**Background**

We are a specialist maker of welding equipment and sell through regional dealers. Their customers are small metalworking shops that weld tube frames in repeating batches, for furniture, racks and trailers. They want a six-axis arc welding robot that arrives as a working cell. One frame is loaded by hand while another is being welded. It is a middle-priced product, and we expect to sell 300 a year.

**Goals**

- Payload 6 kg at the tool flange, with load moments up to 11.8, 9.8 and 5.9 N m about the last three axes.
- Reach 1,374 mm from the first axis to the wrist centre.
- The torch gets to every outside corner of two frames of 30 x 20 mm tube, one 800 x 625 mm and one 765 x 825 mm.
- Half a turn from one frame to the other within 2 s.
- The wire tip returns to its place within ±0.15 mm, and the operator can check this in the cell.
- Welding with 1.2 mm wire at 350 A, 60% duty, with automatic torch cleaning.
- A torch collision stops motion and welding.
- A dealer's fitter can change any motor with hand tools, without lifting the robot off its mount.

**Constraints**

- The steelwork covers no more than 1.7 x 3.8 m of floor, and the cell weighs no more than 1.5 t.
- Frames are loaded at a height of 680 to 850 mm.
- 200 V three-phase drives, 2.8 kW in all. Controller and welding source stand in their own cabinets.
- Tool flange to ISO 9409-1-40-4-M6.
- Indoors, two shifts, with spatter and grinding dust.
- We have our own machining, fabrication and assembly shop. Foundries, moulders, platers, gear cutters, sheet metal shops and electronics assemblers supply the rest.

# The design

**Two frames, one arm**

The floor limit settles the layout. A turntable would bring each frame to the robot, but the two frames back to back measure 1,450 x 800 mm and sweep a circle of 1,656 mm. That fills the 1.7 m width before clamps or a drive are added. So the frames stay still and the arm turns: one fixture on each side, with the robot on a pedestal between them. The platform becomes 1,480 x 3,380 mm.

The frames lie with their underside at 750 mm, a comfortable loading height. The pedestal lifts the robot's foot to 530 mm and the shoulder to 880 mm, just above the work. Its column is a 200 x 200 x 6 tube. The shoulder's peak torque of 1,020 N m stresses it by only 1,020,000 / 292,000 = 3.5 MPa, so it is there for stiffness. Four M16 floor anchors round it stop the platform from flexing. That torque pulls on each with about 1,020 / (2 x 0.38) = 1.3 kN.

**Link lengths and the far corner**

I set the shoulder 160 mm out from the waist, the main arm at 560, the elbow offset at 130 and the forearm at 641. Full reach is 160 + 560 + √(130² + 641²) = 1,374 mm; a forearm of 640 would leave it 1 mm short.

The worst corner belongs to the rear frame, 1,395 mm from the waist axis. With the last axis upright the wrist cannot get above it. With that axis leaning 45° outward, the wrist centre needs to be only about 1,020 mm out, because the wire tip is 489 mm ahead of it and 45 mm to its outer side. Corner seams are welded at a slant anyway.

The main arm is carried on one side and bows backward. At mid-length its front edge is up to 24 mm behind the line of its joints. A straight arm of the same 125 mm width would stand 62 mm in front of that line, where a frame or clamp may be. A parallel link would let the elbow drive sit at the shoulder and save about (3.1 + 3.8) x 9.81 x 0.56 = 38 N m there. It would also limit the elbow's swing and fill the space behind the arm. I put the drive in the elbow and pay for it in shoulder torque.

**Torque, axis by axis**

Estimated masses are 18 kg for the arm, 23 for the elbow with wire feeder, 7.5 for the forearm and 2.5 for the wrist, plus the 6 kg payload.

- Waist: a 750 W motor works through 26 and 96 teeth and a 32.5:1 cycloidal reducer, 120:1 in all. That gives 2.39 x 120 x 0.8 = 230 N m, 680 at peak. Stretched out, the inertia is about 50 kg m², so 170°/s is reached in 0.22 s.
- Shoulder: level and stretched out, it must hold about 360 N m. A 1,000 W motor at 141:1 gives 358 continuously and 1,020 at peak; the reducer is rated at 412. There is no margin for standing in that pose under power, so the brake holds it during pauses.
- Elbow: about 100 N m is needed. 750 W at 126:1 gives 240.
- Roll, bend and twist: with the wrist's own weight they need about 13.5, 11.3 and 5.9 N m. Three 100 W motors with strain wave reducers of 80, 80 and 50:1 give 17, 15 and 11.

The waist motor stands beside its axis so that the harness can rise through a 44 mm tube in the middle. A motor on the axis would push the harness outside, into the spatter. The gear pair sits ahead of the reducer, which divides its play: 0.16 mm at the wheel's 72 mm radius becomes about 0.09 mm at full reach. Shoulder and elbow motors lie on their axes, and the same pinion serves there as a spline.

The twist motor drives its reducer directly inside the cranked wrist. A belt and bevel pair would move 0.48 kg back toward the elbow, but would add two stages to set and wear.

The large reducers' own bearings carry the links. The arm hangs on the shoulder reducer by nine M10 screws at radii of 27 and 46 mm. Peak torque asks 1,020 / 0.357 = 2.9 kN of friction from each, or 19 kN of preload at a coefficient of 0.15. Tightened to about 45 kN, a bare screw head would press on the aluminium with 425 MPa. A 3 mm steel plate under each three heads brings the average down to about 157 MPa.

**Metal and process**

Base and turret are grey iron, because they stay low and near the axis. Arm, elbow, forearm and wrist are A356-T6, since every kilogram there loads the shoulder. All are sand-cast: 300 sets a year don't pay for dies, and cores give hollow links with room for cables. This asks for 1.5° of draft and about 3 mm of stock on machined faces. Covers with depth are cast too; flat ones are laser-cut. Spindle, trunnion and tool flange are turned from C45. The cell is sawn tube and bar and laser-cut plate, all S235, welded together. Motors, reducers, bearings, feeder, torch cleaner and toggle clamps are bought.

**Wire, current and gas**

The feeder sits on the sloping back of the elbow. On a stand it would spare the arm some 6 kg, bracket and guard included, but the torch cable would have to follow the whole robot. From the elbow it only arches over the forearm.

The harness leaves the turret in a 34 mm conduit, runs inside the main arm and enters the elbow. Its two loops, 530 and 430 mm long, pass across the joint axes, so they bend rather than stretch. The welding cable has 70 mm²: 350 A at 60% duty heats it like 271 A without pause. Laminate and plastic parts keep the welding voltage out of the robot and the feeder's earthed motor.

The torch stands 72 mm beside the last axis, and its neck bends by 31°. This brings the wire tip back onto that axis within about 0.2 mm, so the twist turns the torch about its tip. Dowels and unequal flats return a changed torch to its place, and a spike on the front fixture shows whether it did. A shock sensor behind the torch opens the stop chain.

**Building and servicing it**

Platform and pedestal are welded and painted first. The waist reducer goes into the turret, the base is bolted on from below, and both are set on the pedestal. Shoulder, arm, elbow, forearm and wrist follow outward, then harness, covers, feeder and torch. The fixtures, welded and painted on the bench, and the torch cleaner are bolted down last. Five motors come out from behind covers. The twist motor needs the torch mount, the tool flange and its reducer off first. The arm must be propped before the shoulder or elbow motor is drawn, and the torch before the roll or bend motor, because the brake leaves with the motor. Struts that bolt across shoulder and elbow must come with the robot. The shoulder's has to hold about 360 N m and the elbow's 100, and their fixing points are still to be worked out.

**Against the brief**

The model doesn't yet have everything called for here: it lacks the floor anchors, for which the platform is only drilled, the struts and their fixing points, and the fence, arc screen and light curtain.

- Payload and load moments: met by calculation, except at the shoulder when level and stretched out. There about 360 N m stands against 358 continuous, so that pose is for short spells only. This isn't settled: the links must get lighter or the shoulder's ratio higher, unless you agree to that limit.
- Reach: met, 1,374 mm.
- All frame corners: met on reach with the torch leaning; the far rear corners can't be welded with the last axis upright. Clearance round posts and clamps is to be tested.
- Half turn: 180 / 170 + 0.22 = 1.3 s by calculation; to be tested.
- Return within ±0.15 mm: to be tested. The spike for checking is there; how the operator reads 0.15 mm against it, by eye or with a gauge, has to be worked out.
- 350 A at 60%: temperature of the torch, and of the cable inside its conduit, to be tested. Cleaning: provided by the bought station, to be tested.
- Collision stop: provided, to be tested.
- Motor change: every motor comes out with hand tools and the robot on its mount, with the cautions above. For shoulder and elbow it is missed until the struts are supplied, which must be before release.
- Floor, 1,480 x 3,380 mm, and mass, 1,285 kg: met without the guards named below. With them both are still to be worked out, since the arm can stretch past the 1.7 m width and only 215 kg are left under 1.5 t. Loading height: met, 750 mm.
- Drives: met, 1,000 + 2 x 750 + 3 x 100 = 2,800 W at 200 V. Tool flange: met, with four M6 on a 40 mm circle, a 25 mm pilot and a 6 mm dowel.
- Dust, spatter and two shifts: O-rings and lip seals close the large reducers' grease rooms; to be tested. The life of reducers, belts and flexing cables at two shifts isn't shown and must be calculated.
- Loading one frame while the other is welded: missed as delivered. There is room for it, but the cell has no fence, arc screen or light curtain, and it must not run without them. No cell may be released until all three are delivered with it, and with them a safety-rated limit in the controller on where the arm may go, since a curtain alone would have to stop the welding too. Where that limit runs, with the feeder's tail swinging out behind the arm, and where the guards stand are still to be worked out. Between them they must keep arm and arc away from anyone who is loading.
- Price: not costed; whether it lands in the middle of the market must be known before release.

Some weak spots stay open. With the main arm more than 45° back, the controller must interlock shoulder and elbow, or the feeder's tail meets the turret. This torch limits the bend to 155°, and its cable limits the twist to 200° each way. The first three axes have soft steel stop pins that bend in a runaway and are then replaced; the last three have only the controller's limits. At full speed past the elbow's lower stop, the forearm can still touch the turret, so that stop must act sooner or absorb more before any robot is released.

design.py (build123d, millimetres) builds the pieces and their assembly, and ends with product, the parts list, where each made piece names the folder of its shop programs. Its other words: bodies: what moves as one, the first standing still; joins: how the copies of a body hold; joints: a tree, each at 0 in the pose drawn; stops: copies that meet at the end of a range; loops: pins that close a linkage; couples: gears, screws, belts and cables; cables: drawn only; order: each copy with the way it comes from, and how far; show: about six seconds of the product at work; along: threaded on before the wire is fixed; prop: only held or worked on; yearly: how many are made in a year; spec: the ratings, loads, sizes and flows of such a product; drives: what moves each axis; tools: tool points with their payload; unit: two parts of one bought reducer or screw; tolerances: datums, sizes and fits that matter, by piece. Part 1 of 5:

FILE: design.py
"""Six-axis arc welding robot, 6 kg and 1,374 mm, on its pedestal between two tube fixtures."""

import math
from collections import namedtuple
from functools import cache

from build123d import *


def polar(radius, angle, at=(0, 0)):
    return at[0] + radius * math.cos(math.radians(angle)), at[1] + radius * math.sin(math.radians(angle))


def circle_of(count, pcd, start=0, at=(0, 0)):
    return [polar(pcd / 2, start + 360 * k / count, at) for k in range(count)]


def grid(us, vs):
    return [(u, v) for u in us for v in vs]


def oblong(u0, u1, v0, v1, r=0):
    """An outline is a list of corners (u, v, radius), anticlockwise."""
    return [(u0, v0, r), (u1, v0, r), (u1, v1, r), (u0, v1, r)]


def square(side, r=0, at=(0, 0), turn=0):
    return [(*p, r) for p in circle_of(4, side * math.sqrt(2), 45 + turn, at)]


DECK_Z, FOOT_Z = 55, 530  # top of the platform, top of the pedestal
SHOULDER = (160, 350)  # J2: out from J1, above the foot
ARM_LENGTH, ELBOW_OFFSET, FOREARM_LENGTH, WRIST_OFFSET, FLANGE_X = 560, 130, 641, 45, 112
LEAN, RISE, BEND, TWIST = 33.5, 35, 133, 20
PLAY, TIGHT, EASE = 0.04, 0.05, 0.1  # off a pilot that slips in, on a shaft that is pressed in, on a milled seat for a bought pilot
DRAFT, STOCK = 1.5, 3  # of castings: degrees, and metal left on machined faces
RELIEF, SLOT_ROOM = 0.3, 0.5  # off a face that must not bear, at each end of a dowel's slot
EDGE_BREAK, RIM_BEVEL = 0.4, 4  # on cut edges that a hand meets; cast on the arm's hubs, where facing leaves 1 of it
MARK, MARK_DEPTH = 2, 1.5  # a pair of these dimples lines up across each joint at its zero

# ---- Screws: grade 12.9 in the joints; those of the robot and its feeder go in with thread locker, which also seals them
PITCH = {3: 0.5, 4: 0.7, 5: 0.8, 6: 1, 8: 1.25, 10: 1.5, 12: 1.75, 16: 2}
CLEAR = {3: 3.4, 4: 4.5, 5: 5.5, 6: 6.6, 8: 9, 10: 11, 12: 13.5, 16: 18}
CAP_HEAD = {3: (5.5, 2.5), 4: (7, 3), 5: (8.5, 4), 6: (10, 5), 8: (13, 6), 10: (16, 8), 12: (18, 10), 16: (24, 14)}  # ISO 4762: across, key
BUTTON_HEAD = {3: (5.7, 1.65, 2), 4: (7.6, 2.2, 2.5), 6: (10.5, 3.3, 4)}  # ISO 7380: across, high, key

Motor = namedtuple("Motor", "side length pcd screw pilot shaft reach")
MOTOR_1000, MOTOR_750, MOTOR_100 = Motor(90, 170, 100, 6, 80, 19, 35), Motor(80, 140, 90, 5, 70, 19, 35), Motor(38, 92, 45, 3, 30, 8, 22)
MOTOR_FLANGE, MOTOR_PILOT, SHAFT_SHOULDER = 8, 3, 4
MOTOR_SOCKETS = (16, 12)  # power and encoder: neither takes the other's plug


def clusters(outer, inner, start):
    """Three triangles of three bolts."""
    return [polar(r, start + 120 * k + a) for k in range(3) for r, a in ((inner, 0), (outer, -12), (outer, 12))]


Cycloid = namedtuple("Cycloid", "od nose output pcd count case_bolt bolt bolts dowel input")
WAIST_GEAR = Cycloid(222, 182, 148, 203, 8, 10, 10, [polar(59, 120 * k + a) for k in range(3) for a in (-20, 0, 20)], polar(59, 60), 76)
SHOULDER_GEAR = Cycloid(160, 134, 118, 147, 12, 6, 10, clusters(46, 27, -50), polar(44, -110), 52)
ELBOW_GEAR = Cycloid(134, 110, 94, 122, 12, 5, 8, clusters(37, 22, 30), polar(34, -30), 52)
CYCLOID_FLANGE, CYCLOID_SEAT, CYCLOID_LENGTH = 24, 44, 65  # behind the output face
CYCLOID_DISCS, CYCLOID_BEARINGS, CYCLOID_GROOVE = (-35.5, -48.5), (-21, -62), -51
REDUCER_DOWEL, REDUCER_SLOT = 8, 11  # clocks each carrier: across, and the depth of its slot
WAIST_RATIO, SHOULDER_RATIO, ELBOW_RATIO = 32.5, 141, 126
BASE_RING, HUB_RING, RING_SEAT = 70, 26, 1.55  # 2 mm O-rings on the reducers' output faces
MODULE, PINION_TEETH, WHEEL_TEETH, BACKLASH = 1.5, 26, 96, 0.08
PINION_LENGTH, PINION_FACE, PINION_HUB, WHEEL_FACE, WHEEL_BORE, WHEEL_Z = 32, 16, 32, 14, 60, 157
WHEEL_SCREWS, PINION_END = circle_of(6, 84), SHAFT_SHOULDER + PINION_LENGTH
KEY_WIDTH, KEY_LENGTH, KEY_TOP = 6, 22, 12  # DIN 6885 on a 19 mm shaft
HOLLOW_OD, HOLLOW_BODY, HOLLOW_OUTPUT, HOLLOW_BORE, HOLLOW_FACE, HOLLOW_END = 84, 64, 54, 19, 20, -35.5  # strain wave unit of J4
HOLLOW_PCD, HOLLOW_OUTPUT_PCD, HOLLOW_INPUT_PCD = 74, 40, 25.5
FLAT_OD, FLAT_NOSE, FLAT_OUTPUT, FLAT_FLANGE, FLAT_BACK, FLAT_LENGTH = 62, 47, 36, 14, 22, 26  # strain wave units of J5 and J6
FLAT_SCREWS, BEND_OUTPUT_SCREWS, TWIST_OUTPUT_SCREWS = circle_of(8, 55, 22.5), circle_of(8, 27), circle_of(6, 17)
SUPPORT_BEARING, TRUNNION_BEARING, FLOAT = (60, 78, 10), (30, 42, 7), 1  # 61812-2RS, 61806-2RS; the reducers locate the shafts, so the outer rings float
BEARING_GRIP, SPINDLE_BAND, TRUNNION_BAND = 0.01, [-0.008, 0.011], [-0.009, 0.006]  # on the seat of an inner ring, and the tolerances that keep it tight (about k6)
ROLL_RATIO, BEND_RATIO, TWIST_RATIO = 80, 80, 50
BELT_PITCH, BELT_WIDTH, PULLEY_WIDTH, ROLL_TEETH, BEND_TEETH, ROLL_CENTRES, BEND_CENTRES = 3, 6, 9, 40, 24, 52.5, 120  # HTD 3M
PULLEY_SEAT, SPACER_BORE = 13.5, 8.1  # from a small motor's flange to its pulley
END_COVER = (10, 4)  # closes the way to the twist wave generator's screw

# ---- Base: z from the foot
FOOT_SIDE, FOOT_THICK, DRUM_R, DRUM_TOP = 300, 24, 137, 129
FOOT_BOLTS, FOOT_DOWELS = grid((-125, 125), (-125, 125)), [(85, -132), (-85, 132)]
BASE_DECK = (50, 70)  # the floor that carries the waist reducer
BOX_END, BOX_HALF, BOX_TOP = -225, 96, 104
LID_SCREWS, PLATE_SCREWS = grid((-212, -156), (-64, 64)), grid((19 - BOX_HALF, BOX_HALF - 19), (12, 52, 92))
TUBE_OD, TUBE_BORE = 50, 44
WAIST_STOP, BASE_DRAINS, BASE_SADDLE = (-153, 0), circle_of(4, 170, 45), (-73, 0)
BASE_PLUG, BASE_PLUG_SEAT, BASE_WAY_END = (8, 60), 117, 30  # a grease way from the far side to the underside of the waist reducer

# ---- Stops of J1 to J3: a soft grooved pin in a urethane sleeve, which bends over its free length in a runaway and is then renewed
Stop = namedtuple("Stop", "d length socket sleeve")
MAIN_PIN, ELBOW_PIN, BUFFER_LENGTH = Stop(20, 75, 27, 28), Stop(20, 75, 32, 36), 20
WAIST_PIN_ROOT, PIN_SWAY, PIN_ROOM = 160, 21, 16
SHOULDER_PIN_END, SHOULDER_PIN_BOSS = -69, 50  # this pin is held up to the barrel's face, to stop the arm short of the harness's gland
PIN_RIDGES, PIN_GROOVE = 20.25, 1.6  # ISO 8740: across the ridges that its three grooves raise, and a groove's width

# ---- Turret: z from the foot; y across, the arm on the minus side
SKIRT_Z, TURRET_DECK, WAIST_MOTOR_Z, GEAR_ROOM_TOP = 133, 198, 192, 175
WAIST_MOTOR = (-MODULE * (PINION_TEETH + WHEEL_TEETH) / 2, 0)
OUTPUT_Y, MOTOR_Y, GREASE_Y = -125, -42, -56  # of shoulder and elbow alike: reducer's output, motor's flange, floor of the grease room
SEAT_Y = OUTPUT_Y + CYCLOID_SEAT
BARREL_R, BARREL_Y = 92, (-118, 6)
NECK_ROWS = [(140, 20, 126, -84, 40, 62), (170, 32, 150, -104, 24, 56), (205, 42, 164, -114, 10, 40), (250, 48, 170, -115, 8, 26), (300, 60, 186, -114, 8, 20), (345, 74, 210, -112, 8, 20)]  # z, back, front, near, far, corner
CONDUIT, GLAND, GLAND_PITCH = 34, 32, 1.5  # corrugated NW 29; EN 60423 M32 x 1.5
WELD_CABLE, GAS_HOSE = 15, 6  # 70 mm2 in PUR, rated for torsion; 6 x 4
LUG_THICK, LUG_BARREL, LUG_RISE, LUG_OFFSET, LUG_LENGTH, LUG_WASHER = 4, 16, 8.5, 22, 40, 2  # tubular lugs for M10
NECK_PORT, TURRET_OUTLET = (-24, 230), (108, 200)  # the harness's ways in and out
SHOULDER_STOP, EARTH_POINT = polar(111, -101, SHOULDER), (100, 238)
SKIRT_HOLES = [(-62, -107), (-62, 107), (62, 107)]  # hold the turret on the mill
WAIST_COVER_SCREWS = grid((-160, -70, 20), (-63, 63))
WAIST_COVER_ROWS = [(200, -173, 36, 57), (268, -171, 34, 55), (322, -169, -22, 53), (350, -148, -44, 48)]  # z, back, front, half width
WAIST_PLUG = (-28, -42)
SHOULDER_COVER_SCREWS = [polar(76, a, SHOULDER) for a in (0, 90, 180)] + [(66, 222)]
SPOT_FACE, WAIST_COVER_SEAT, SHOULDER_COVER_SEAT = 11, TURRET_DECK + 6.5, BARREL_Y[1] + 10  # cut seats for the covers' screw heads

# ---- Main arm: x from J2 toward J3, z toward its back
ARM_FACE, ARM_INNER, ARM_PARTING, ARM_WALL = -121, -123, -132, 11
ARM_ROWS = [(-12, -62, -30, 40, 72, -152), (35, -66, -6, 70, 100, -170), (100, -36, 30, 98, 128, -191), (165, -6, 55, 111, 143, -195), (245, 14, 74, 118, 151, -195),
            (335, 24, 82, 119, 149, -195), (425, 15, 68, 111, 137, -195), (495, -12, 28, 88, 116, -187), (545, -40, 0, 58, 86, -165), (580, -40, -14, 26, 52, -150)]  # x, front edge, two creases, back edge, outer face
HUB_R, HUB_FACE, TOP_HUB_R, TOP_HUB_FACE = 90, -170, 68, -164
HUB_SEAT, TOP_HUB_SEAT, WASHER_PLATE = -151, -147, 3  # a steel plate spreads each three bolt heads' load on the casting
LOWER_WINDOW = [(66, 4, 8), (126, 14, 24), (156, 76, 22), (100, 96, 40), (34, 74, 7)]
UPPER_WINDOW = [(412, 94, 14), (438, 54, 30), (500, 10, 8), (522, 56, 14), (484, 100, 30)]
HATCH = oblong(232, 368, 66, 122, 14)
ARM_COVER, ARM_COVER_Y = oblong(216, 384, 50, 138, 16), -125
ARM_COVER_SCREWS = grid((228, 300, 372), (58, 130))
SADDLES, SADDLE_HOLES, SADDLE_RISE = grid((262, 338), (94,)), grid((0,), (-20, 20)), 26  # hold the conduit inside the arm
SADDLE_SCREWS = [(x, z + v) for x, z in SADDLES for _, v in SADDLE_HOLES]

# ---- Elbow: x from J3 along the forearm
ELBOW_BACK, ELBOW_OUTLET, GROMMET = -142, (30, 76), 30
GROMMET_WAYS = [(4, (-8, 5)), (3, (-10.5, -2)), (4, (8, 5)), (GAS_HOSE, (0, 8)), (WELD_CABLE, (0, -5))]
ELBOW_OUTLINE = [(-48, -71, 30), (106, -15, 26), (106, 68, 0), (113, 76, 0), (113, 188, 8), (58, 188, 40), (ELBOW_BACK, 115, 20), (ELBOW_BACK, 44, 20), (-76, 6, 30)]
ELBOW_ROOM = [(-41, -60, 10), (96, -10, 14), (96, 66, 10), (40, 66, 6), (40, 162, 6), (-131, 100, 10), (-131, 51, 10), (-66, 13, 30)]
ELBOW_PARTING, ELBOW_NEAR, ELBOW_RIM, ELBOW_FRONT, SLOPE = -38, -56, 52, 108, 20
ELBOW_COVER_SCREWS = [(90, 3), (92, 66), (62, 170), (-48, 133), (-127, 102), (-127, 53), (-64, 12), (-38, -53)]
ELBOW_INLET, ELBOW_BOSSES = (112, 11), [(-4, 128), (-104, 78), (52, 142)]  # the inlet lies where the main arm never passes
ELBOW_STOP, NOSE_FLANKS, NOSE_FACE, INLET_SEAT = polar(92, 155, (ARM_LENGTH, 0)), (-18, 53), -97, -92  # the arm's stop pin meets the flanks of the elbow's nose
ELBOW_NOSE = [(*polar(60, NOSE_FLANKS[0]), 0), (*polar(148, NOSE_FLANKS[0]), 14), (146, 26, 30), (114, 62, 30), (*polar(112, NOSE_FLANKS[1]), 10), (*polar(60, NOSE_FLANKS[1]), 0)]
INLET_WAY = [(-70, 28, ELBOW_INLET), (-56, 40, (105, 16)), (-34, 44, (89, 30)), (-12, 40, (70, 42))]  # y, diameter, centre
NOSE_SCREW = (126, -22)
NOSE_CORE, NOSE_CORE_D, NOSE_CORE_END = (75, 51), 22, -78  # keeps the nose's walls even
ROLL_SEAT_X, ROLL_MOTOR_X, SPINDLE_FACE = 62, 4, 131
ROLL_BRACKET_SCREWS = [(-16, 105), (-44, 105), (-44, 50)]
CAP_SPIGOT, CAP_OD, CAP_BACK, CAP_FRONT, CAP_PCD = 86, 108, 95, 117, 97
ROLL_SEAL, ROLL_BEARING_X = (58, 80, 8), 106
FEEDER_PAD = Pos(-40, 0, 147) * Rot(0, -SLOPE, 0)
FEEDER_BOLTS = grid((-70, 70), (-24, 30))

# ---- Forearm: x from J3, on the roll axis
TUBE_PROFILE = [(52, 146, 6), (40.5, 212, 300), (38.5, 330, 900), (39.5, 459, 4), (45.5, 467, 4), (45.5, 489, 30), (36, 531, 0)]  # radius, x, blend
ROOT_BOLTS, ROOT_SEAT = [polar(44, side + a) for side in (0, 180) for a in (-42, 0, 42)], 143
ROOT_DOWEL, ROOT_DOWEL_DEPTH, ROOT_PILOT = (0, 43), 7, 60
ROOT_SPIGOT = [((ROOT_PILOT - PLAY) / 2 - 0.5, SPINDLE_FACE - 4), ((ROOT_PILOT - PLAY) / 2, SPINDLE_FACE - 3.5), ((ROOT_PILOT - PLAY) / 2, SPINDLE_FACE)]
FORK_R, FORK_GAP, FORK_FLOOR, FORK_RIM, FORK_POCKET = 43, 34, 40, 52, 34
BEND_MOTOR_X = FOREARM_LENGTH - BEND_CENTRES
FORK_THROAT = [(517, -60, 0), (701, -60, 0), (701, 60, 0), (531, 60, 0), (547, 25, 20), (556, -22, 8), (547, -31, 8), (529, -35, 8)]
FORK_COVER_SCREWS = [polar(38.5, a, (BEND_MOTOR_X, 0)) for a in (130, 230)] + grid((581,), (-38.5, 38.5)) + [polar(38.5, a, (FOREARM_LENGTH, 0)) for a in (-50, 50)]
BEND_PLATE_SCREWS = [polar(28, a, (BEND_MOTOR_X, 0)) for a in (90, 180, 270)]
FORK_COVER_TOP, FORK_COVER_SEAT = 71, 59
FORK_COUPLERS = [(y, z) for z in (-21, 21) for y in (-45, -56)]  # of the J5 and J6 leads

# ---- Wrist: x from J5 along the twist axis
WRIST_R, WRIST_BACK, WRIST_FRONT, WRIST_HALF, ADAPTER_THICK = 32, -45, 58, 32, 10
TOOL_OD, TOOL_PILOT, TOOL_SCREWS, TOOL_DOWEL = 50, 25, circle_of(4, 40, 45), (20, 0)  # ISO 9409-1-40-4-M6

# ---- Torch: z from the tool flange, y toward the torch
DISC_THICK, DISC_SEAT, SENSOR_OD, SENSOR_END, SENSOR_SCREWS, BRACKET_SCREWS = 14, 4, 86, 98, circle_of(4, 74), [(-11, 0), (11, 0)]
TORCH_BRACKET_THICK, TORCH_Y, TORCH_D, BODY_D, CLAMP_Y, CLAMP_Z, CLAMP_HALF = 8, 72, 30, 24, (45, 105), (168, 198), 22.5
CLAMP_SCREWS, PINCH_SCREWS = [(-11, 183), (11, 183)], [(96, 176), (96, 190)]
BRACKET_DOWELS, CLAMP_DOWELS, MOUNT_DOWEL, MOUNT_DOWEL_DEPTH = [(0, -13), (0, 17)], [(-16, 173), (16, 173)], 5, 7
COLLAR_D, COLLAR_FLATS, BUSH_OD, BUSH_FLATS, BUSH_SEAT = 30, (-13.5, 12.5), 40, (-18, 16.5), 196  # unequal flats key the neck in its bush and the bush in its clamp
CABLE_THREAD, CABLE_NOSE, CABLE_BORE = 20, 12, 10.3  # M20 x 1 for the torch cable's union nuts
NECK_D, NECK_WALL, NECK_START, NECK_RUNS, NECK_RADIUS, NECK_ANGLE = 16, 3, 186, (49, 62), 80, 31
NOZZLE_THREAD, FINE_PITCH, SLEEVE_LENGTH, GAS_BORE, GAS_BORE_DEPTH = 20, 1, 32, 8, 16
WIRE_TIP = 56  # beyond the neck's end

# ---- Wire feeder: x along the elbow's slope, z from its pad
BRACKET_THICK, BRACKET_TAIL, WIRE = 6, -290, (20, 100)
GUARD_X, GUARD_Y, GUARD_TOP, GUARD_THICK, GUARD_SCREWS = (-210, -26), -113, 134, 2, grid((-195, -150, -105), (-98,))
FEEDER_FEET, FEEDER_Z, VALVE_SCREWS = grid((-112, 22), (-34, 41)), 26, grid((-262,), (8, 32))
ROLLER_TEETH, FEED_TEETH, ROLLERS = 36, 20, grid((-69, -21), (82, 118))  # module 1
FEED_PINION = (-45, 82 - math.sqrt(28**2 - 24**2))
FEED_MOTOR, FEED_ARMATURE, FEED_MOTOR_SCREWS = (-46, 85), (-66, 85), [(-26, 56), (-45, 110), (-64, 56)]
FEED_MOTOR_FACE, FEED_BACK, FEED_SCREW_SEAT, PINION_WAY = -26, -23, -16, 26  # an insulating plate lies between the motor and the live feed plate
FEED_LUG, ROLL_COVER_SCREWS, ROLL_COVER_Y, GUARD_FLAP = (-9, 52), grid((-78, -12), (50,)), (6, 33), 38
TERMINAL_SCREWS, TERMINAL_TOP = grid((-113,), (12, 26)), FEEDER_Z + 22

# ---- Connector box
Shell = namedtuple("Shell", "at flange pitch back thread")
POWER_SHELL, SIGNAL_SHELL = SHELLS = Shell((-45, 66), 50.8, 39.7, 41.3, 44.5), Shell((48, 68), 44.5, 34.9, 34.9, 38.1)  # MS3102, shells 28 and 24
UNIONS, UNION_THREADS, EARTH_STUD = [(2, 31), (50, 26)], (20, 12), (-50, 24)
TERMINAL_FACES = (-15, 11)  # where the lugs lie, inside and outside
BOARD_SIZE, BOARD_AT, BOARD_HOLES, STANDOFF = (30, 88), (-173, 0), grid((-10, 10), (-39, 39)), 10
BOARD_INLET, BOARD_OUTLET = (-7, 26), (7, 0)
BATTERY_AT, BATTERY_SCREWS = (-199, 0), grid((0,), (-35, 35))

# ---- Cell: x and y from the waist axis
PLATFORM, PLATFORM_THICK, RUNNERS_X = (-735, 745, -1610, 1770), 15, (-670, 5, 680)
PLATE_THICK, COLUMN, PEDESTAL_FOOT, PEDESTAL_BOLTS = 20, 200, 320, grid((-135, 135), (-135, 135))
PEDESTAL_TOP, CROSS_Y, ANCHORS = 19.5, (-135, 135), grid((-200, 200), (-190, 190))  # ground flat after welding; cross members and M16 floor anchors take the robot's moments
FIXTURE_SIZE, FIXTURES, FIXTURE_BOLTS = (1175, 1015), [(28, -742), (72, 900)], grid((-400, 400), (-470, 470))
RETURN_STUD = (-180, 242)  # a bare spot on each fixture for its welding return
TABLE_Z, WORK_Z, RAIL_LENGTH = DECK_Z + PLATE_THICK, 750, 455
WIDE_POSTS = [(-225, -1050), (270, -1050), (-400, -440), (-370, -950)]
POSTS = [(-200, -440), (320, -440), (290, 520), (-205, 520), (-220, 1320), (265, 1320), (-370, 1130)]
PIN_POST, CLAMP_POST, RAILS = (368, -303), (400, 1320), [(22.5, -1060, 545), (42.5, 520, 505), (42.5, 520, 630)]
RESTS, REST_DROP = [(48, -1095, 468), (156, -1095, 468), (95, 485, 428), (215, 485, 428)], 89.5
BLOCKS = [(-251, -526), (-333, -594), (-402, -764), (345, -510), (239, -412), (356, -945), (400, 755), (390, 1110)]
TOGGLES = [(-287, -1090, 90, 85), (24, -1100, 90, 70), (352, -1080, 90, 88), (490, -925, 180, 0), (515, -480, 180, 0), (535, 755, 180, 0), (530, 1110, 180, 0)]  # x, y, way it pushes, lever raised
SHELVES, SHELF_Z, LEVER_DROOP, PAD_THICK = [(-270, -1030), (315, -1030)], 615, 25, 8
WORK_WIDTH, WORK_HEIGHT, WORK_FRAMES = 30, 20, [(-390, 410, -1035, -440), (-405, 360, 525, 1320)]  # left and right ends, near and far bars
OUTRIGGER, STOP_BRACKET, OUTRIGGER_Z, END_GAP = (165, 30, 20), (120, 60, 20), 725, 20  # they carry an end stop or the screw that pushes the work against it
GUIDE_SCREW, HOLD_DOWN_X, SPIKE = (42, -10), 350, (6, 320, 60)  # the spike, against which the wire tip is checked: across, long, mitre
BOTTLE_AT, REAMER_AT, CLEANER_UNIT_SCREWS = (-8, -58), (50, 0), grid((-14, 14), (140,))
CLEANER, CLEANER_Z, CLEANER_BOLTS, CLEANER_SCREWS = (595, 25), 585, grid((-65, 65), (-65, 65)), grid((-42, 42), (-42, 42))


# ---- Features. Across X a point is (y, z), across Y it is (x, z), across Z it is (x, y).
WAY = {"X": Vector(1, 0, 0), "Y": Vector(0, 1, 0), "Z": Vector(0, 0, 1)}


def way(side):
    return WAY[side[1]] * (1 if side[0] == "+" else -1)


def across(axis, level, at=(0, 0)):
    plane = {"X": Plane.YZ, "Y": Plane.XZ, "Z": Plane.XY}[axis]
    return Plane(plane.from_local_coords(tuple(at)) + WAY[axis] * level, plane.x_dir, plane.z_dir)


def seated(frame, side, points, level):
    """Places on a face that looks toward that side, with z out of the face."""
    return [frame * Plane(across(side[1], level, p).origin, across(side[1], 0).x_dir, way(side)).location for p in points]


def corners(outline):
    """Where each corner's radius begins, has its middle and ends; a sharp corner is one point."""
    for before, here, after in zip(outline[-1:] + outline[:-1], outline, outline[1:] + outline[:1]):
        p, r = Vector(*here[:2]), here[2] if len(here) > 2 else 0
        a, b = (Vector(*before[:2]) - p).normalized(), (Vector(*after[:2]) - p).normalized()
        half = math.acos(max(-1, a.dot(b))) / 2
        yield (p + a * (r / math.tan(half)), p + (a + b).normalized() * (r / math.sin(half) - r), p + b * (r / math.tan(half))) if r else (p,)


def sketch(outline):
    bends, edges = list(corners(outline)), []
    for here, after in zip(bends, bends[1:] + bends[:1]):
        if len(here) == 3:
            edges.append(Edge.make_three_point_arc(*here))
        if (after[0] - here[-1]).length > 1e-6:
            edges.append(Edge.make_line(here[-1], after[0]))
    return Face(Wire(edges))


def inset(outline, by):
    """The outline moved inward; its radii keep their centres as long as they can."""
    moved = []
    for before, (u, v, r), after in zip(outline[-1:] + outline[:-1], outline, outline[1:] + outline[:1]):
        a, b = Vector(u - before[0], v - before[1]).normalized(), Vector(after[0] - u, after[1] - v).normalized()
        shift = Vector(-a.Y - b.Y, a.X + b.X) * (by / (1 + a.dot(b)))
        moved.append((u + shift.X, v + shift.Y, r and max(r - math.copysign(1, a.cross(b).Z) * by, 1)))
    return moved


def slot(u0, u1, r, v=0):
    return oblong(u0 - r, u1 + r, v - r, v + r, r)


def prism(axis, outline, start, end, draft=0, edge=0):
    """An outline extruded along an axis; it narrows by the draft, and its far edge is rounded."""
    out = WAY[axis] * math.copysign(1, end - start)
    face = across(axis, start) * sketch(outline)
    with BuildPart() as body:
        extrude(face if face.normal_at().dot(out) > 0 else across(axis, start) * sketch(outline[::-1]), abs(end - start), dir=out, taper=draft)
        if edge:
            fillet(body.faces().sort_by(Axis((0, 0, 0), out))[-1].edges(), edge)
    return body.part


def turned(axis, profile, at=(0, 0)):
    """A profile of (radius, level, corner radius) revolved about an axis."""
    plane = across(axis, 0, at)
    with BuildPart() as body:
        revolve(Plane(plane.origin, plane.y_dir, plane.y_dir.cross(WAY[axis])) * sketch(profile), Axis(plane.origin, WAY[axis]))
    return body.part


def rod(axis, d, start, end, at=(0, 0), bore=0):
    return turned(axis, [(bore / 2, start), (d / 2, start), (d / 2, end), (bore / 2, end)], at)


def boss(axis, d, start, end, at=(0, 0), edge=2):
    """A cast boss, d across at its end."""
    return turned(axis, [(0, start), (d / 2 + abs(end - start) * math.tan(math.radians(2 * DRAFT)), start), (d / 2, end, edge), (0, end)], at)


def lofted(axis, sections, ruled=False):
    with BuildPart() as body:
        loft([across(axis, level) * sketch(outline) for level, outline in sections], ruled=ruled)
    return body.part


class Flat(namedtuple("Flat", "side outline top bottom")):
    """An open face, milled from top down to bottom."""

    def solids(self):
        return [prism(self.side[1], self.outline, self.bottom, self.top)]


class Pocket(Flat):
    """A recess with walls."""


class Slot(Flat):
    """A recess that fits by its two flanks."""


def dowel_slot(side, at, mate, d, top, bottom):
    """The seat of a dowel that only clocks: it points at its mate, the round dowel or pilot that centres."""
    frame = Plane(at, Vector(*at) - Vector(*mate), WAY["Z"])
    return Slot(side, [(*tuple(frame.from_local_coords((u, v)))[:2], r) for u, v, r in slot(-SLOT_ROOM, SLOT_ROOM, d / 2)], top, bottom)


class Seat(namedtuple("Seat", "side at d top bottom lead", defaults=[0])):
    """A round recess or bore, with a lead-in chamfer."""

    def solids(self):
        r, down = self.d / 2, math.copysign(self.lead, self.bottom - self.top)
        mouth = [(r + self.lead, self.top), (r, self.top + down)] if self.lead else [(r, self.top)]
        return [turned(self.side[1], [(0, self.top), *mouth, (r, self.bottom), (0, self.bottom)], self.at)]


class Holes(namedtuple("Holes", "side points d top bottom kind pitch tip", defaults=["drill", 0, 140])):
    """kind: drill (through), sink (flat bottom), ream (blind), blind (drilled), tap (blind, over a deeper pilot), tap through."""

    def pilot(self):
        """The drill's diameter, and how far its full diameter goes past the bottom."""
        pitch = self.pitch or PITCH.get(self.d, 0)
        return (round(self.d - pitch + 0.001, 1), 3 * pitch) if "tap" in self.kind else (self.d - 0.2 * (self.kind == "ream"), 0)

    def solids(self):
        down, r = math.copysign(1, self.bottom - self.top), self.d / 2
        end = [(0, self.bottom)]
        if self.kind in ("tap", "ream", "blind"):
            d, more = self.pilot()
            end = [(d / 2, self.bottom), (d / 2, self.bottom + down * more)] * (more > 0) + [(0, self.bottom + down * (more + d / 2 / math.tan(math.radians(self.tip / 2))))]
        hole = turned(self.side[1], [(0, self.top), (r, self.top), (r, self.bottom), *end])
        return [Pos(across(self.side[1], 0, p).origin) * hole for p in self.points]


def zero_mark(side, at, level):
    return Holes(side, [at], MARK, level + way(side).dot(WAY[side[1]]), level - MARK_DEPTH * way(side).dot(WAY[side[1]]), "blind")


def machine(cuts, frame=Location()):
    """Takes the cuts out of the part that is being built."""
    for group in [[cut] for cut in cuts if not isinstance(cut, Holes)] + [[cut for cut in cuts if isinstance(cut, Holes)]]:
        if group:
            add([frame * solid for cut in group for solid in cut.solids()], mode=Mode.SUBTRACT, clean=False)


def hollow(*rooms):
    for room in rooms:
        add(room, mode=Mode.SUBTRACT, clean=False)


def case_bolts(gear, at=(0, 0)):
    return circle_of(gear.count, gear.pcd, 180 / gear.count, at)


def motor_screws(motor, at=(0, 0), turn=0):
    return circle_of(4, motor.pcd, 45 + turn, at)


def shifted(points, by):
    return [(p[0] + by[0], p[1] + by[1], *p[2:]) for p in points]


# ---- Castings: each has its skin as cast, its cored room, and the cuts that finish it.
@cache
def base_skin():
    with BuildPart() as skin:
        add(prism("Z", square(FOOT_SIDE, 24), -STOCK, FOOT_THICK + 2, DRAFT, 4))
        add(turned("Z", [(0, 10), (DRUM_R + 7, 10), (DRUM_R + 6.5, FOOT_THICK + 1, 0), (DRUM_R, FOOT_THICK + 4, 5), (DRUM_R - 2.5, DRUM_TOP, 3), (0, DRUM_TOP)]))
        add(prism("Z", oblong(BOX_END - 5, -60, -BOX_HALF, BOX_HALF, 12), -STOCK, BOX_TOP + STOCK, DRAFT))
        add(prism("Z", oblong(110, 168, -13.5, 13.5, 8), -STOCK, DRUM_TOP - 0.5, DRAFT, 2))  # lug of the waist stop
    return skin.part


@cache
def base_rooms():
    with BuildPart() as below:
        add(turned("Z", [(0, -STOCK), (100, -STOCK), (97, BASE_DECK[0] - STOCK, 12), (0, BASE_DECK[0] - STOCK)]))
        add(prism("Y", [(-216, 10, 5), (-70, 10, 0), (-70, 44, 0), (-142, 44, 10), (-142, 94, 5), (-216, 94, 5)], 20 - BOX_HALF, BOX_HALF - 20))
        add(prism("Y", oblong(-160, -112, 30, 94, 5), 20 - BOX_HALF, BOX_HALF - 20) - rod("Z", 2 * DRUM_R + 4, 0, BOX_TOP))  # follows the drum into the box's corners
        add(prism("Z", oblong(-210, -156, -52, 52, 8), 90, BOX_TOP + STOCK))
        add(prism("X", oblong(25 - BOX_HALF, BOX_HALF - 25, 14, 91, 5), -210, BOX_END - 6))
    well = turned("Z", [(0, BASE_DECK[1] + 4), (119, BASE_DECK[1] + 4, 5), (121, DRUM_TOP), (0, DRUM_TOP)])
    return below.part, well


BASE_CUTS = [
    Flat("-Z", oblong(-232, 170, -152, 152), -2 * STOCK, 0),
    Seat("-Z", (0, 0), 142, BASE_DECK[0] - STOCK, BASE_DECK[0]),
    Pocket("-Z", shifted(oblong(-12, 22, -31, 31, 8.5), BASE_SADDLE), BASE_DECK[0] - 2 * STOCK, BASE_DECK[0]),
    Holes("-Z", FOOT_BOLTS, CLEAR[16], 0, FOOT_THICK + 2),
    Holes("-Z", FOOT_DOWELS[:1], 10, 0, 12, "ream"),
    dowel_slot("-Z", FOOT_DOWELS[1], FOOT_DOWELS[0], 10, 0, 12),
    Seat("+Z", (0, 0), WAIST_GEAR.output + EASE, BASE_DECK[1] + 4, BASE_DECK[1], 0.5),
    Seat("+Z", (0, 0), BASE_RING + 4, BASE_DECK[1], BASE_DECK[1] - RING_SEAT),
    Seat("+Z", (0, 0), TUBE_OD, BASE_DECK[1] - RING_SEAT, BASE_DECK[0] - 1, 0.5),
    *[Seat("+Z", p, 34, FOOT_THICK + 2, FOOT_THICK) for p in FOOT_BOLTS],
    Holes("+Z", WAIST_GEAR.bolts, CLEAR[10], BASE_DECK[1], BASE_DECK[0]),
    Holes("+Z", shifted(SADDLE_HOLES, BASE_SADDLE), 8, BASE_DECK[1] + 4, BASE_DECK[0] + 13, "sink"),
    Holes("+Z", shifted(SADDLE_HOLES, BASE_SADDLE), CLEAR[4], BASE_DECK[0] + 13, BASE_DECK[0]),
    dowel_slot("+Z", (WAIST_GEAR.dowel[0], -WAIST_GEAR.dowel[1]), (0, 0), REDUCER_DOWEL, BASE_DECK[1], BASE_DECK[1] - REDUCER_SLOT),
    Pocket("+Z", oblong(-240, -142, -BOX_HALF - 14, BOX_HALF + 14, 11), BOX_TOP + STOCK, BOX_TOP),
    Holes("+Z", LID_SCREWS, 4, BOX_TOP, BOX_TOP - 11, "tap through"),
    Flat("-X", oblong(-BOX_HALF - 2, BOX_HALF + 2, -4, 108), BOX_END - 6, BOX_END),
    Holes("-X", PLATE_SCREWS, 4, BOX_END, BOX_END + 7, "tap"),
]
BASE_DRAIN_HOLES = [Holes("+Z", BASE_DRAINS, 8, BASE_DECK[1] + 4, BASE_DECK[0] - STOCK - 1), zero_mark("+Y", (0, DRUM_TOP - 7), DRUM_R - 2.5)]
BASE_PORT = [Holes("+Y", [BASE_PLUG], 18, DRUM_R, BASE_PLUG_SEAT + 3, "blind", tip=118), Holes("+Y", [BASE_PLUG], 10, BASE_PLUG_SEAT + 1, BASE_PLUG_SEAT - 12, "tap", 1),
             Holes("+Y", [BASE_PLUG], 9, BASE_PLUG_SEAT - 12, BASE_WAY_END, "blind", tip=118), Holes("+Z", [(BASE_PLUG[0], BASE_WAY_END)], 5, BASE_DECK[1] - RING_SEAT, BASE_PLUG[1], "blind", tip=118)]


def make_base():
    with BuildPart() as base:
        add(base_skin())
        hollow(*base_rooms())
        machine(BASE_CUTS + BASE_DRAIN_HOLES + BASE_PORT)
    return base.part


def neck_section(back, front, near, far, r):
    lean = math.tan(math.radians(2 * DRAFT))
    return [(back, 0, 0), (back - near * lean, near, 16), (front + near * lean, near, r), (front, 0, 0), (front - 2 * far * lean, far, 4), (back + 2 * far * lean, far, 4)]


@cache
def turret_skin():
    seat = BASE_DECK[1] + CYCLOID_SEAT
    with BuildPart() as skin:
        add(turned("Z", [(0, seat - 8), (115, seat - 2), (116, SKIRT_Z - 1, 3), (132, SKIRT_Z + 2, 3), (133, 166, 14), (96, 190, 20), (0, 196)]))
        for side in (-1, 1):  # deck of the waist motor
            add(prism("Y", oblong(-177, 60, SKIRT_Z - 1, TURRET_DECK + 4, 7), 0, side * 72, DRAFT, 3))
        add(lofted("Z", [(z, neck_section(*row)) for z, *row in NECK_ROWS]))
        add(turned("Y", [(0, BARREL_Y[0] - STOCK), (BARREL_R - 3, BARREL_Y[0] - STOCK), (BARREL_R, 0), (BARREL_R - 1, BARREL_Y[1] + STOCK, 5), (0, BARREL_Y[1] + STOCK)], SHOULDER))
        add([boss("Y", d, 0, BARREL_Y[0] - STOCK + 1, at, 1) for d, at in ((SHOULDER_PIN_BOSS, SHOULDER_STOP), (18, EARTH_POINT))])
        add(boss("Y", 42, -60, BARREL_Y[0] - STOCK, TURRET_OUTLET))
        add([prism("Y", [(140, 208, 0), (161, 208, 0), (225, 295, 0), (140, 295, 0)], 0, y, DRAFT) for y in (-4, BARREL_Y[1] + STOCK)])  # web that closes the shoulder cover
        add(prism("Y", oblong(146, 174, 430, 452, 5), 0, -114, DRAFT, 1.5))  # lug with the grease plug
    return skin.part


@cache
def turret_rooms():
    gear_room = turned("Z", [(0, 100), (WAIST_GEAR.nose / 2 - STOCK, 100), (WAIST_GEAR.nose / 2 - STOCK - 1, 134), (78.5, 138), (78, GEAR_ROOM_TOP - STOCK, 4), (30, GEAR_ROOM_TOP - STOCK), (29, TURRET_DECK + 6), (0, TURRET_DECK + 6)])
    barrel = turned("Y", [(0, BARREL_Y[0] - STOCK), (78.5, BARREL_Y[0] - STOCK), (78, SEAT_Y - STOCK, 3), (64, SEAT_Y - STOCK), (63.5, GREASE_Y - STOCK, 3), (37, GREASE_Y - STOCK), (37, MOTOR_Y + STOCK),
                          (61, MOTOR_Y + STOCK, 3), (62, BARREL_Y[1] + STOCK), (0, BARREL_Y[1] + STOCK)], SHOULDER)
    with BuildPart() as neck:
        add(prism("Y", [(60, 200, 8), (88, 200, 6), (96, 184, 6), (132, 184, 10), (156, 254, 7), (64, 254, 10)], -6, -96, DRAFT, 3))
        add(prism("Y", oblong(88, 152, 216, 252, 7), -12, BARREL_Y[1] + 5))
        add(rod("X", 38, 36, 80, NECK_PORT))
        add(rod("Y", 24, -80, BARREL_Y[0] - STOCK, TURRET_OUTLET))
        hollow(boss("Y", SHOULDER_PIN_BOSS - 4, -100, SHOULDER_PIN_END + 10, SHOULDER_STOP, 6))
    return gear_room, barrel, neck.part


TURRET_CUTS = [
    Flat("-Z", square(236, 118), BASE_DECK[1] + CYCLOID_SEAT - 8, BASE_DECK[1] + CYCLOID_SEAT),
    Seat("-Z", (0, 0), WAIST_GEAR.nose + EASE, BASE_DECK[1] + CYCLOID_SEAT, 137, 1),
    Seat("-Z", (0, 0), 162, 137, GEAR_ROOM_TOP),
    Seat("-Z", (0, 0), SUPPORT_BEARING[1], GEAR_ROOM_TOP, GEAR_ROOM_TOP + SUPPORT_BEARING[2] + FLOAT, 0.5),
    Pocket("-Z", shifted(oblong(-PIN_ROOM, PIN_ROOM, -PIN_SWAY, PIN_SWAY, 15), WAIST_STOP), SKIRT_Z - 2, WAIST_PIN_ROOT),
    Holes("-Z", case_bolts(WAIST_GEAR), 10, BASE_DECK[1] + CYCLOID_SEAT, BASE_DECK[1] + CYCLOID_SEAT + 18, "tap"),
    Holes("-Z", [WAIST_STOP], MAIN_PIN.d, WAIST_PIN_ROOT, WAIST_PIN_ROOT + MAIN_PIN.socket + 1, "ream"),
    Pocket("+Z", oblong(-186, 38, -84, 84, 11), TURRET_DECK + 8, TURRET_DECK),
    Pocket("+Z", square(84, 10.5, WAIST_MOTOR), TURRET_DECK, WAIST_MOTOR_Z),
    Seat("+Z", WAIST_MOTOR, MOTOR_750.pilot, WAIST_MOTOR_Z, WAIST_MOTOR_Z - 4, 0.5),
    Seat("+Z", WAIST_MOTOR, 48, WAIST_MOTOR_Z - 4, 145),
    Seat("+Z", (0, 0), 72, TURRET_DECK, TURRET_DECK - 8, 1),
    Seat("+Z", (0, 0), 68, TURRET_DECK - 8, GEAR_ROOM_TOP + 9),
    Holes("+Z", motor_screws(MOTOR_750, WAIST_MOTOR), 5, WAIST_MOTOR_Z, WAIST_MOTOR_Z - 10, "tap"),
    Holes("+Z", WAIST_COVER_SCREWS, 5, TURRET_DECK, TURRET_DECK - 11, "tap"),
    Holes("+Z", [WAIST_PLUG], 10, TURRET_DECK, GEAR_ROOM_TOP, "tap through", 1),
    Pocket("-Y", oblong(62, 256, 172, 448, 11), BARREL_Y[0] - STOCK, BARREL_Y[0]),
    Seat("-Y", SHOULDER, SHOULDER_GEAR.od + 3, BARREL_Y[0], SEAT_Y, 0.5),
    Seat("-Y", SHOULDER, SHOULDER_GEAR.nose + EASE, SEAT_Y, GREASE_Y, 1),
    Seat("-Y", SHOULDER, MOTOR_1000.pilot, GREASE_Y, MOTOR_Y + STOCK + 1),
    Seat("-Y", TURRET_OUTLET, GLAND - GLAND_PITCH, BARREL_Y[0], -91),
    Holes("-Y", [TURRET_OUTLET], GLAND, BARREL_Y[0], -102, "tap", GLAND_PITCH),
    Holes("-Y", case_bolts(SHOULDER_GEAR, SHOULDER), 6, SEAT_Y, SEAT_Y + 12, "tap"),
    Holes("-Y", [SHOULDER_STOP], MAIN_PIN.d, BARREL_Y[0], SHOULDER_PIN_END + 1, "ream"),
    Holes("-Y", [EARTH_POINT], 6, BARREL_Y[0], -96, "tap through"),
    Pocket("+Y", oblong(36, 258, 204, 456, 11), BARREL_Y[1] + 6, BARREL_Y[1]),
    Seat("+Y", SHOULDER, 128, BARREL_Y[1], MOTOR_Y, 0.5),
    Holes("+Y", motor_screws(MOTOR_1000, SHOULDER), 6, MOTOR_Y, MOTOR_Y - 9, "tap"),
    Holes("+Y", SHOULDER_COVER_SCREWS, 5, BARREL_Y[1], BARREL_Y[1] - 8, "tap"),
]
TURRET_JIG_HOLES = [Holes("-Z", SKIRT_HOLES, CLEAR[6], SKIRT_Z, 176)]
TURRET_PORT = [Holes("+Z", [(SHOULDER[0], GREASE_Y - 3)], 10, 452, 438, "tap", 1), Holes("+Z", [(SHOULDER[0], GREASE_Y - 3)], 5, 436, 414)]
TURRET_MARKS = [zero_mark("+Y", (0, SKIRT_Z + 9), 132), zero_mark("+X", (BARREL_Y[0] + 6, SHOULDER[1]), SHOULDER[0] + BARREL_R - 3)]


def make_turret():
    with BuildPart() as turret:
        add(turret_skin())
        hollow(*turret_rooms())
        machine(TURRET_CUTS + TURRET_JIG_HOLES + TURRET_PORT + TURRET_MARKS)
    return turret.part


def arm_section(front, crease, ridge, back, outer):
    shoulder = outer + (ARM_PARTING - outer) * 0.35
    return [(ARM_INNER, front + 2, 3), (ARM_INNER, back - 2, 3), (ARM_PARTING, back, 0), (shoulder, back - 3, 10), (outer, ridge, 10), (outer, crease, 8), (ARM_PARTING, front, 0)]


def arm_hub(x, r, face):
    return turned("Y", [(0, ARM_FACE + STOCK), (r - 1 - RIM_BEVEL, ARM_FACE + STOCK), (r - 1, ARM_FACE + STOCK - RIM_BEVEL), (r, ARM_PARTING),
                        (r - 1, -142, 6), (r - 13, -145, 6), (r - 19, face, 7), (0, face)], (x, 0))


@cache
def arm_skin():
    with BuildPart() as skin:
        add(lofted("X", [(x, arm_section(*row)) for x, *row in ARM_ROWS]))
        add(arm_hub(0, HUB_R, HUB_FACE))
        add(arm_hub(ARM_LENGTH, TOP_HUB_R + 4, TOP_HUB_FACE))
        hollow([boss("Y", 22, ARM_FACE + STOCK, ARM_PARTING + 1, (x, 0)) for x in (0, ARM_LENGTH)])  # grease wells
    return skin.part


@cache
def arm_rooms():
    def section(front, crease, ridge, back, outer):
        floor, roof = ARM_INNER - ARM_WALL, outer + ARM_WALL
        return [(floor, front + 18, 4), (floor, back - ARM_WALL, 6), (roof + 17, back - ARM_WALL - 3, 6), (roof, ridge - 4, 6), (roof, crease + 5, 6)]

    with BuildPart() as room:
        add(lofted("X", [(x, section(*row)) for x, *row in ARM_ROWS[2:-2]]))
        for window in (LOWER_WINDOW, UPPER_WINDOW):
            add(prism("Y", window, -200, -146, DRAFT, 4))
        add(prism("Y", HATCH, -140, ARM_INNER + 1))
        hollow(boss("Y", ELBOW_PIN.d + 22, ARM_INNER, ARM_INNER - ELBOW_PIN.socket - 12, ELBOW_STOP, 5))
    return (room.part,)


def bolt_pockets(gear, x, r):
    """A rounded triangle round each group of three bolts."""
    return [[(u + x, v, r) for u, v, _ in inset([(*p, 0) for p in gear.bolts[k:k + 3]], -r)] for k in (0, 3, 6)]


ARM_ENDS = [(0, SHOULDER_GEAR, HUB_FACE, HUB_SEAT), (ARM_LENGTH, ELBOW_GEAR, TOP_HUB_FACE, TOP_HUB_SEAT)]
ARM_CUTS = [
    *[Flat("+Y", square(184, 92, (x, 0)), ARM_FACE + STOCK, ARM_FACE) for x, *_ in ARM_ENDS],
    *[Seat("+Y", (x, 0), gear.output + EASE, ARM_FACE, OUTPUT_Y, 0.5) for x, gear, *_ in ARM_ENDS],
    *[Seat("+Y", (x, 0), HUB_RING + 4, OUTPUT_Y, OUTPUT_Y - RING_SEAT) for x, *_ in ARM_ENDS],
    Pocket("+Y", inset(ARM_COVER, -1), ARM_INNER + 1, ARM_COVER_Y),
    *[Holes("+Y", shifted(gear.bolts, (x, 0)), CLEAR[gear.bolt], OUTPUT_Y, seat) for x, gear, _, seat in ARM_ENDS],
    *[dowel_slot("+Y", (gear.dowel[0] + x, gear.dowel[1]), (x, 0), REDUCER_DOWEL, OUTPUT_Y, OUTPUT_Y - REDUCER_SLOT) for x, gear, *_ in ARM_ENDS],
    Holes("+Y", ARM_COVER_SCREWS, 4, ARM_COVER_Y, ARM_INNER - ARM_WALL - 2, "tap through"),
    Holes("+Y", [ELBOW_STOP], ELBOW_PIN.d, ARM_INNER, ARM_INNER - ELBOW_PIN.socket - 1, "ream", tip=118),
    *[Pocket("-Y", outline, face - 20, seat) for x, gear, face, seat in ARM_ENDS for outline in bolt_pockets(gear, x, gear.bolt + 2)],
]
ARM_GREASE_WAYS = [Holes("-Y", [(x, 0)], 6.5, face, ARM_PARTING + 2) for x, _, face, _ in ARM_ENDS]
ARM_GREASE_PORTS = [Holes("-Y", [(x, 0)], 10, face, face + 12, "tap", 1) for x, _, face, _ in ARM_ENDS]
ARM_CLIP_HOLE = [Holes("-Y", [(170, 82)], 4, ARM_ROWS[3][-1], ARM_ROWS[3][-1] + 6, "tap")]  # for a user's cable clip
ARM_MARKS = [zero_mark("-Z", (x, ARM_FACE - 6), 0.5 - r) for x, r in ((0, HUB_R), (ARM_LENGTH, TOP_HUB_R + 4))]


def make_main_arm():
    with BuildPart() as arm:
        add(arm_skin())
        hollow(*arm_rooms())
        machine(ARM_CUTS + ARM_GREASE_WAYS)
        machine(ARM_GREASE_PORTS + ARM_CLIP_HOLE + ARM_MARKS)
    return arm.part


@cache
def elbow_skin():
    lower = [(-48, -71, 30), (106, -15, 26), (106, 78, 24), (-60, 66, 30), (-76, 6, 30)]
    with BuildPart() as skin:
        add(prism("Y", ELBOW_OUTLINE, ELBOW_PARTING, ELBOW_RIM + STOCK, DRAFT))
        add(lofted("Y", [(ELBOW_PARTING - rise, inset(ELBOW_OUTLINE, by)) for rise, by in ((0, 0), (7, 1), (13, 3.5), (18, 7))]))
        add(prism("Y", inset(lower, 3), ELBOW_PARTING, ELBOW_NEAR - 7, 2 * DRAFT, 12))
        add(turned("Y", [(0, SEAT_Y - STOCK), (68, SEAT_Y - STOCK), (70, ELBOW_PARTING), (69, ELBOW_PARTING + 10, 8), (0, ELBOW_PARTING + 10)]))
        add(prism("Y", ELBOW_NOSE, ELBOW_PARTING, NOSE_FACE, DRAFT, 5) - boss("Y", ELBOW_GEAR.od + 8, NOSE_FACE - 1, SEAT_Y - STOCK, edge=0))
        add(boss("Y", 52, ELBOW_PARTING, ELBOW_PARTING + 22, (96, 28), 10))
        add([boss("Y", 22, -50, ELBOW_NEAR - 6, p) for p in ELBOW_BOSSES])
    return skin.part


@cache
def elbow_rooms():
    with BuildPart() as room:
        add(prism("Y", ELBOW_ROOM, MOTOR_Y + STOCK, ELBOW_RIM + STOCK))
        hollow([rod("Y", 14, MOTOR_Y, ELBOW_RIM + STOCK, p) for p in ELBOW_COVER_SCREWS])
        add(turned("X", [(0, 30), (29, 30), (29, ROLL_SEAT_X + STOCK), (40, ROLL_SEAT_X + STOCK, 3), (40, 115), (0, 115)], (0, ELBOW_OFFSET)))
        add(turned("Y", [(0, SEAT_Y - STOCK), (52, SEAT_Y - STOCK), (51.5, GREASE_Y - STOCK, 3), (32, GREASE_Y - STOCK), (32, -30), (0, -30)]))
        add(lofted("Y", [(y, square(d, d / 2 - 1, at)) for y, d, at in INLET_WAY], ruled=True))
        add(boss("Y", NOSE_CORE_D, ELBOW_PARTING, NOSE_CORE_END, NOSE_CORE, 8))
    return (room.part,)

ELBOW_CUTS = [
    Flat("+Y", oblong(-144, 115, -72, 190), ELBOW_RIM + 2 * STOCK, ELBOW_RIM),
    Pocket("+Y", square(83, 10.5, turn=SLOPE), MOTOR_Y + STOCK + 1, MOTOR_Y),
    Pocket("+Y", oblong(-58, 14, 36, 118, 11), MOTOR_Y + STOCK + 1, MOTOR_Y),
    Holes("+Y", ELBOW_COVER_SCREWS, 4, ELBOW_RIM, ELBOW_RIM - 10, "tap"),
    Seat("-Y", (0, 0), 139, SEAT_Y - STOCK, SEAT_Y),
    Seat("-Y", (0, 0), ELBOW_GEAR.nose + EASE, SEAT_Y, GREASE_Y, 1),
    Seat("-Y", (0, 0), MOTOR_750.pilot, GREASE_Y, MOTOR_Y + 1),
    Seat("-Y", ELBOW_INLET, 50, NOSE_FACE, INLET_SEAT, 1),
    Seat("-Y", ELBOW_INLET, GLAND - GLAND_PITCH, INLET_SEAT, INLET_SEAT + 27),
    Holes("-Y", [ELBOW_INLET], GLAND, INLET_SEAT, INLET_SEAT + 16, "tap", GLAND_PITCH),
    Holes("-Y", [NOSE_SCREW], 6, NOSE_FACE, NOSE_FACE + 12, "tap"),
    Holes("-Y", case_bolts(ELBOW_GEAR), 5, SEAT_Y, SEAT_Y + 12, "tap"),
    Pocket("+X", oblong(-66, 64, 66, 198, 11), 114, ELBOW_FRONT),
    Seat("+X", (0, ELBOW_OFFSET), CAP_SPIGOT, ELBOW_FRONT, ROLL_SEAT_X, 0.5),
    Seat("+X", (0, ELBOW_OFFSET), HOLLOW_BODY, ROLL_SEAT_X, 32, 0.5),
    Holes("+X", circle_of(4, CAP_PCD, 45, (0, ELBOW_OFFSET)), 4, ELBOW_FRONT, ELBOW_FRONT - 9, "tap"),
]
ELBOW_JIG_HOLES = [Holes("-Y", ELBOW_BOSSES[:2], 6, ELBOW_NEAR - 6, MOTOR_Y + STOCK, "tap through"), Holes("-Y", ELBOW_BOSSES[2:], 6, ELBOW_NEAR - 6, ELBOW_NEAR + 6, "tap"),
                   Holes("-X", [ELBOW_OUTLET], GROMMET, ELBOW_BACK, ELBOW_BACK + 12)]
ELBOW_FLOOR_HOLES = [Holes("+Y", motor_screws(MOTOR_750, turn=SLOPE), 5, MOTOR_Y, MOTOR_Y - 9.5, "tap"), Holes("+Y", ROLL_BRACKET_SCREWS, 4, MOTOR_Y, MOTOR_Y - 10, "tap"),
                     Holes("+X", circle_of(12, HOLLOW_PCD, 0, (0, ELBOW_OFFSET)), 3, ROLL_SEAT_X, ROLL_SEAT_X - 8, "tap")]
ELBOW_PORT = [Holes("-Z", [(0, GREASE_Y - 3)], 10, -70, -60, "tap", 1), Holes("-Z", [(0, GREASE_Y - 3)], 5, -58, -52)]
ELBOW_MARKS = [zero_mark("-Y", (78, 0), NOSE_FACE), zero_mark("+Z", (ELBOW_FRONT - 6, 0), 187)]
ELBOW_PAD_CUTS = [Flat("+Z", oblong(-112, 125, -58, 56), 7, 0), Holes("+Z", FEEDER_BOLTS, 8, 0, -14, "tap through")]


def make_elbow_housing():
    with BuildPart() as housing:
        add(elbow_skin())
        hollow(*elbow_rooms())
        machine(ELBOW_CUTS + ELBOW_JIG_HOLES + ELBOW_FLOOR_HOLES + ELBOW_PORT + ELBOW_MARKS)
        machine(ELBOW_PAD_CUTS, FEEDER_PAD)
    return housing.part


def flute(y, z):
    """The groove in the forearm's flare in which a root bolt lies."""
    out = math.copysign(1, y)
    groove = lambda lift: [(y + out * (lift - 5.5), z - 5.2, 5), (y + out * 30, z - 9, 0), (y + out * 30, z + 9, 0), (y + out * (lift - 5.5), z + 5.2, 5)]
    return lofted("X", [(ROOT_SEAT, groove(0)), (ROOT_SEAT + 32, groove(0.8)), (ROOT_SEAT + 80, groove(4))], ruled=True)


@cache
def forearm_skin():
    with BuildPart() as skin:
        add(turned("X", [(0, SPINDLE_FACE - 8), (52, SPINDLE_FACE - 5), *TUBE_PROFILE, (0, TUBE_PROFILE[-1][1])]))
        hollow([flute(*p) for p in ROOT_BOLTS])
        for side in (-1, 1):
            add(prism("Y", slot(BEND_MOTOR_X, FOREARM_LENGTH, FORK_R + 1.4), 0, side * (FORK_RIM + STOCK), DRAFT))
    return skin.part


@cache
def forearm_rooms():
    with BuildPart() as room:
        add(turned("X", [(0, SPINDLE_FACE - 9), (24, SPINDLE_FACE - 9), (24, 148), (31, 165), (31, 469), (20, 485), (20, 506), (0, 506)]))
        add(prism("Y", square(44, 5, (BEND_MOTOR_X, 0)), -FORK_RIM, FORK_RIM))
        add(prism("Y", oblong(488, 506, -9, 9, 5), -FORK_RIM, 0))
        for side in (-1, 1):
            add(prism("Y", slot(BEND_MOTOR_X, FOREARM_LENGTH, FORK_POCKET - 2), side * (FORK_RIM + STOCK), side * (FORK_FLOOR + 2), 2 * DRAFT, 3))
    return room.part, prism("Y", FORK_THROAT, -FORK_GAP, FORK_GAP)


def cheek_cuts(side, out):
    wrist = (FOREARM_LENGTH, 0)
    return [Flat(side, slot(BEND_MOTOR_X, FOREARM_LENGTH, FORK_R + 2), out * (FORK_RIM + STOCK), out * FORK_RIM),
            Pocket(side, slot(BEND_MOTOR_X, FOREARM_LENGTH, FORK_POCKET), out * FORK_RIM, out * FORK_FLOOR),
            Seat(side, wrist, FLAT_NOSE, out * FORK_FLOOR, out * (FORK_GAP - 1), 0.5),
            Holes(side, shifted(FLAT_SCREWS, wrist), 3, out * FORK_FLOOR, out * FORK_GAP, "tap through"),
            Holes(side, FORK_COVER_SCREWS, 3, out * FORK_RIM, out * (FORK_RIM - 8), "tap")]


FOREARM_CUTS = [
    *cheek_cuts("+Y", 1),
    Holes("+Y", BEND_PLATE_SCREWS, 4, FORK_FLOOR, FORK_FLOOR - 10, "tap"),
    *cheek_cuts("-Y", -1),
]
FOREARM_ROOT_HOLES = [Holes("-X", ROOT_BOLTS, CLEAR[5], SPINDLE_FACE, ROOT_SEAT), Holes("-X", [ROOT_DOWEL], 5, SPINDLE_FACE, SPINDLE_FACE + ROOT_DOWEL_DEPTH + 1, "ream")]
FOREARM_MARKS = [zero_mark("+Z", (SPINDLE_FACE + 5, 0), TUBE_PROFILE[0][0]), zero_mark("+Z", (FOREARM_LENGTH, FORK_GAP + 3), FORK_R + 0.5)]


def make_forearm():
    with BuildPart() as forearm:
        add(forearm_skin())
        hollow(*forearm_rooms())
        hollow(rod("X", 110, SPINDLE_FACE - 10, SPINDLE_FACE) - turned("X", [(0, ROOT_SPIGOT[0][1]), *ROOT_SPIGOT, (0, SPINDLE_FACE)]))
        machine(FOREARM_CUTS + FOREARM_ROOT_HOLES + FOREARM_MARKS)
    return forearm.part


@cache
def wrist_skin():
    with BuildPart() as skin:
        add(turned("X", [(0, WRIST_BACK - 2), (WRIST_R, WRIST_BACK, 11), (WRIST_R, WRIST_FRONT + 2), (0, WRIST_FRONT + 4)], (0, WRIST_OFFSET)))
        for side in (-1, 1):
            add(prism("Y", [(-24, -10, 8), (20, -18, 8), (54, 24, 8), (50, 50, 8), (-41, 50, 8)], 0, side * 26, DRAFT, 6))  # crank
        add(turned("Y", [(0, -WRIST_HALF - 2), (30, -WRIST_HALF - 2), (31, 0), (30, WRIST_HALF + 2), (0, WRIST_HALF + 2)]))
    return skin.part


@cache
def wrist_rooms():
    with BuildPart() as room:
        add(prism("X", square(42, 5, (0, WRIST_OFFSET)), WRIST_BACK + 8, WRIST_FRONT + 5))
        add(prism("Z", oblong(-22, 12, -11, 11, 5), 4, 30))
    return (room.part,)


WRIST_CUTS = [
    Seat("+Y", (0, 0), 64, WRIST_HALF + 4, WRIST_HALF),
    Seat("+Y", (0, 0), FLAT_NOSE + 2, WRIST_HALF, FORK_FLOOR - FLAT_FLANGE + 2),
    Seat("+Y", (0, 0), FLAT_OUTPUT, FORK_FLOOR - FLAT_FLANGE + 2, FORK_FLOOR - FLAT_FLANGE, 0.3),
    Holes("+Y", BEND_OUTPUT_SCREWS, CLEAR[4], FORK_FLOOR - FLAT_FLANGE, 18),
    Seat("-Y", (0, 0), 64, -WRIST_HALF - 2, -WRIST_HALF),
    Seat("-Y", (0, 0), TRUNNION_BEARING[1], -WRIST_HALF, TRUNNION_BEARING[2] + FLOAT - WRIST_HALF, 0.5),
    Seat("-Y", (0, 0), 38, TRUNNION_BEARING[2] + FLOAT - WRIST_HALF, 18),
    Flat("+X", square(68, 34, (0, WRIST_OFFSET)), WRIST_FRONT + 5, WRIST_FRONT),
    Seat("+X", (0, WRIST_OFFSET), 61, WRIST_FRONT, WRIST_FRONT - 2, 0.3),
    Holes("+X", shifted(FLAT_SCREWS, (0, WRIST_OFFSET)), 3, WRIST_FRONT - 2, WRIST_FRONT - 13, "tap"),
]
WRIST_MARKS = [zero_mark("+Y", (0, WRIST_OFFSET + 3), WRIST_R), zero_mark("+Z", (WRIST_FRONT - 5, 0), WRIST_OFFSET + WRIST_R)]
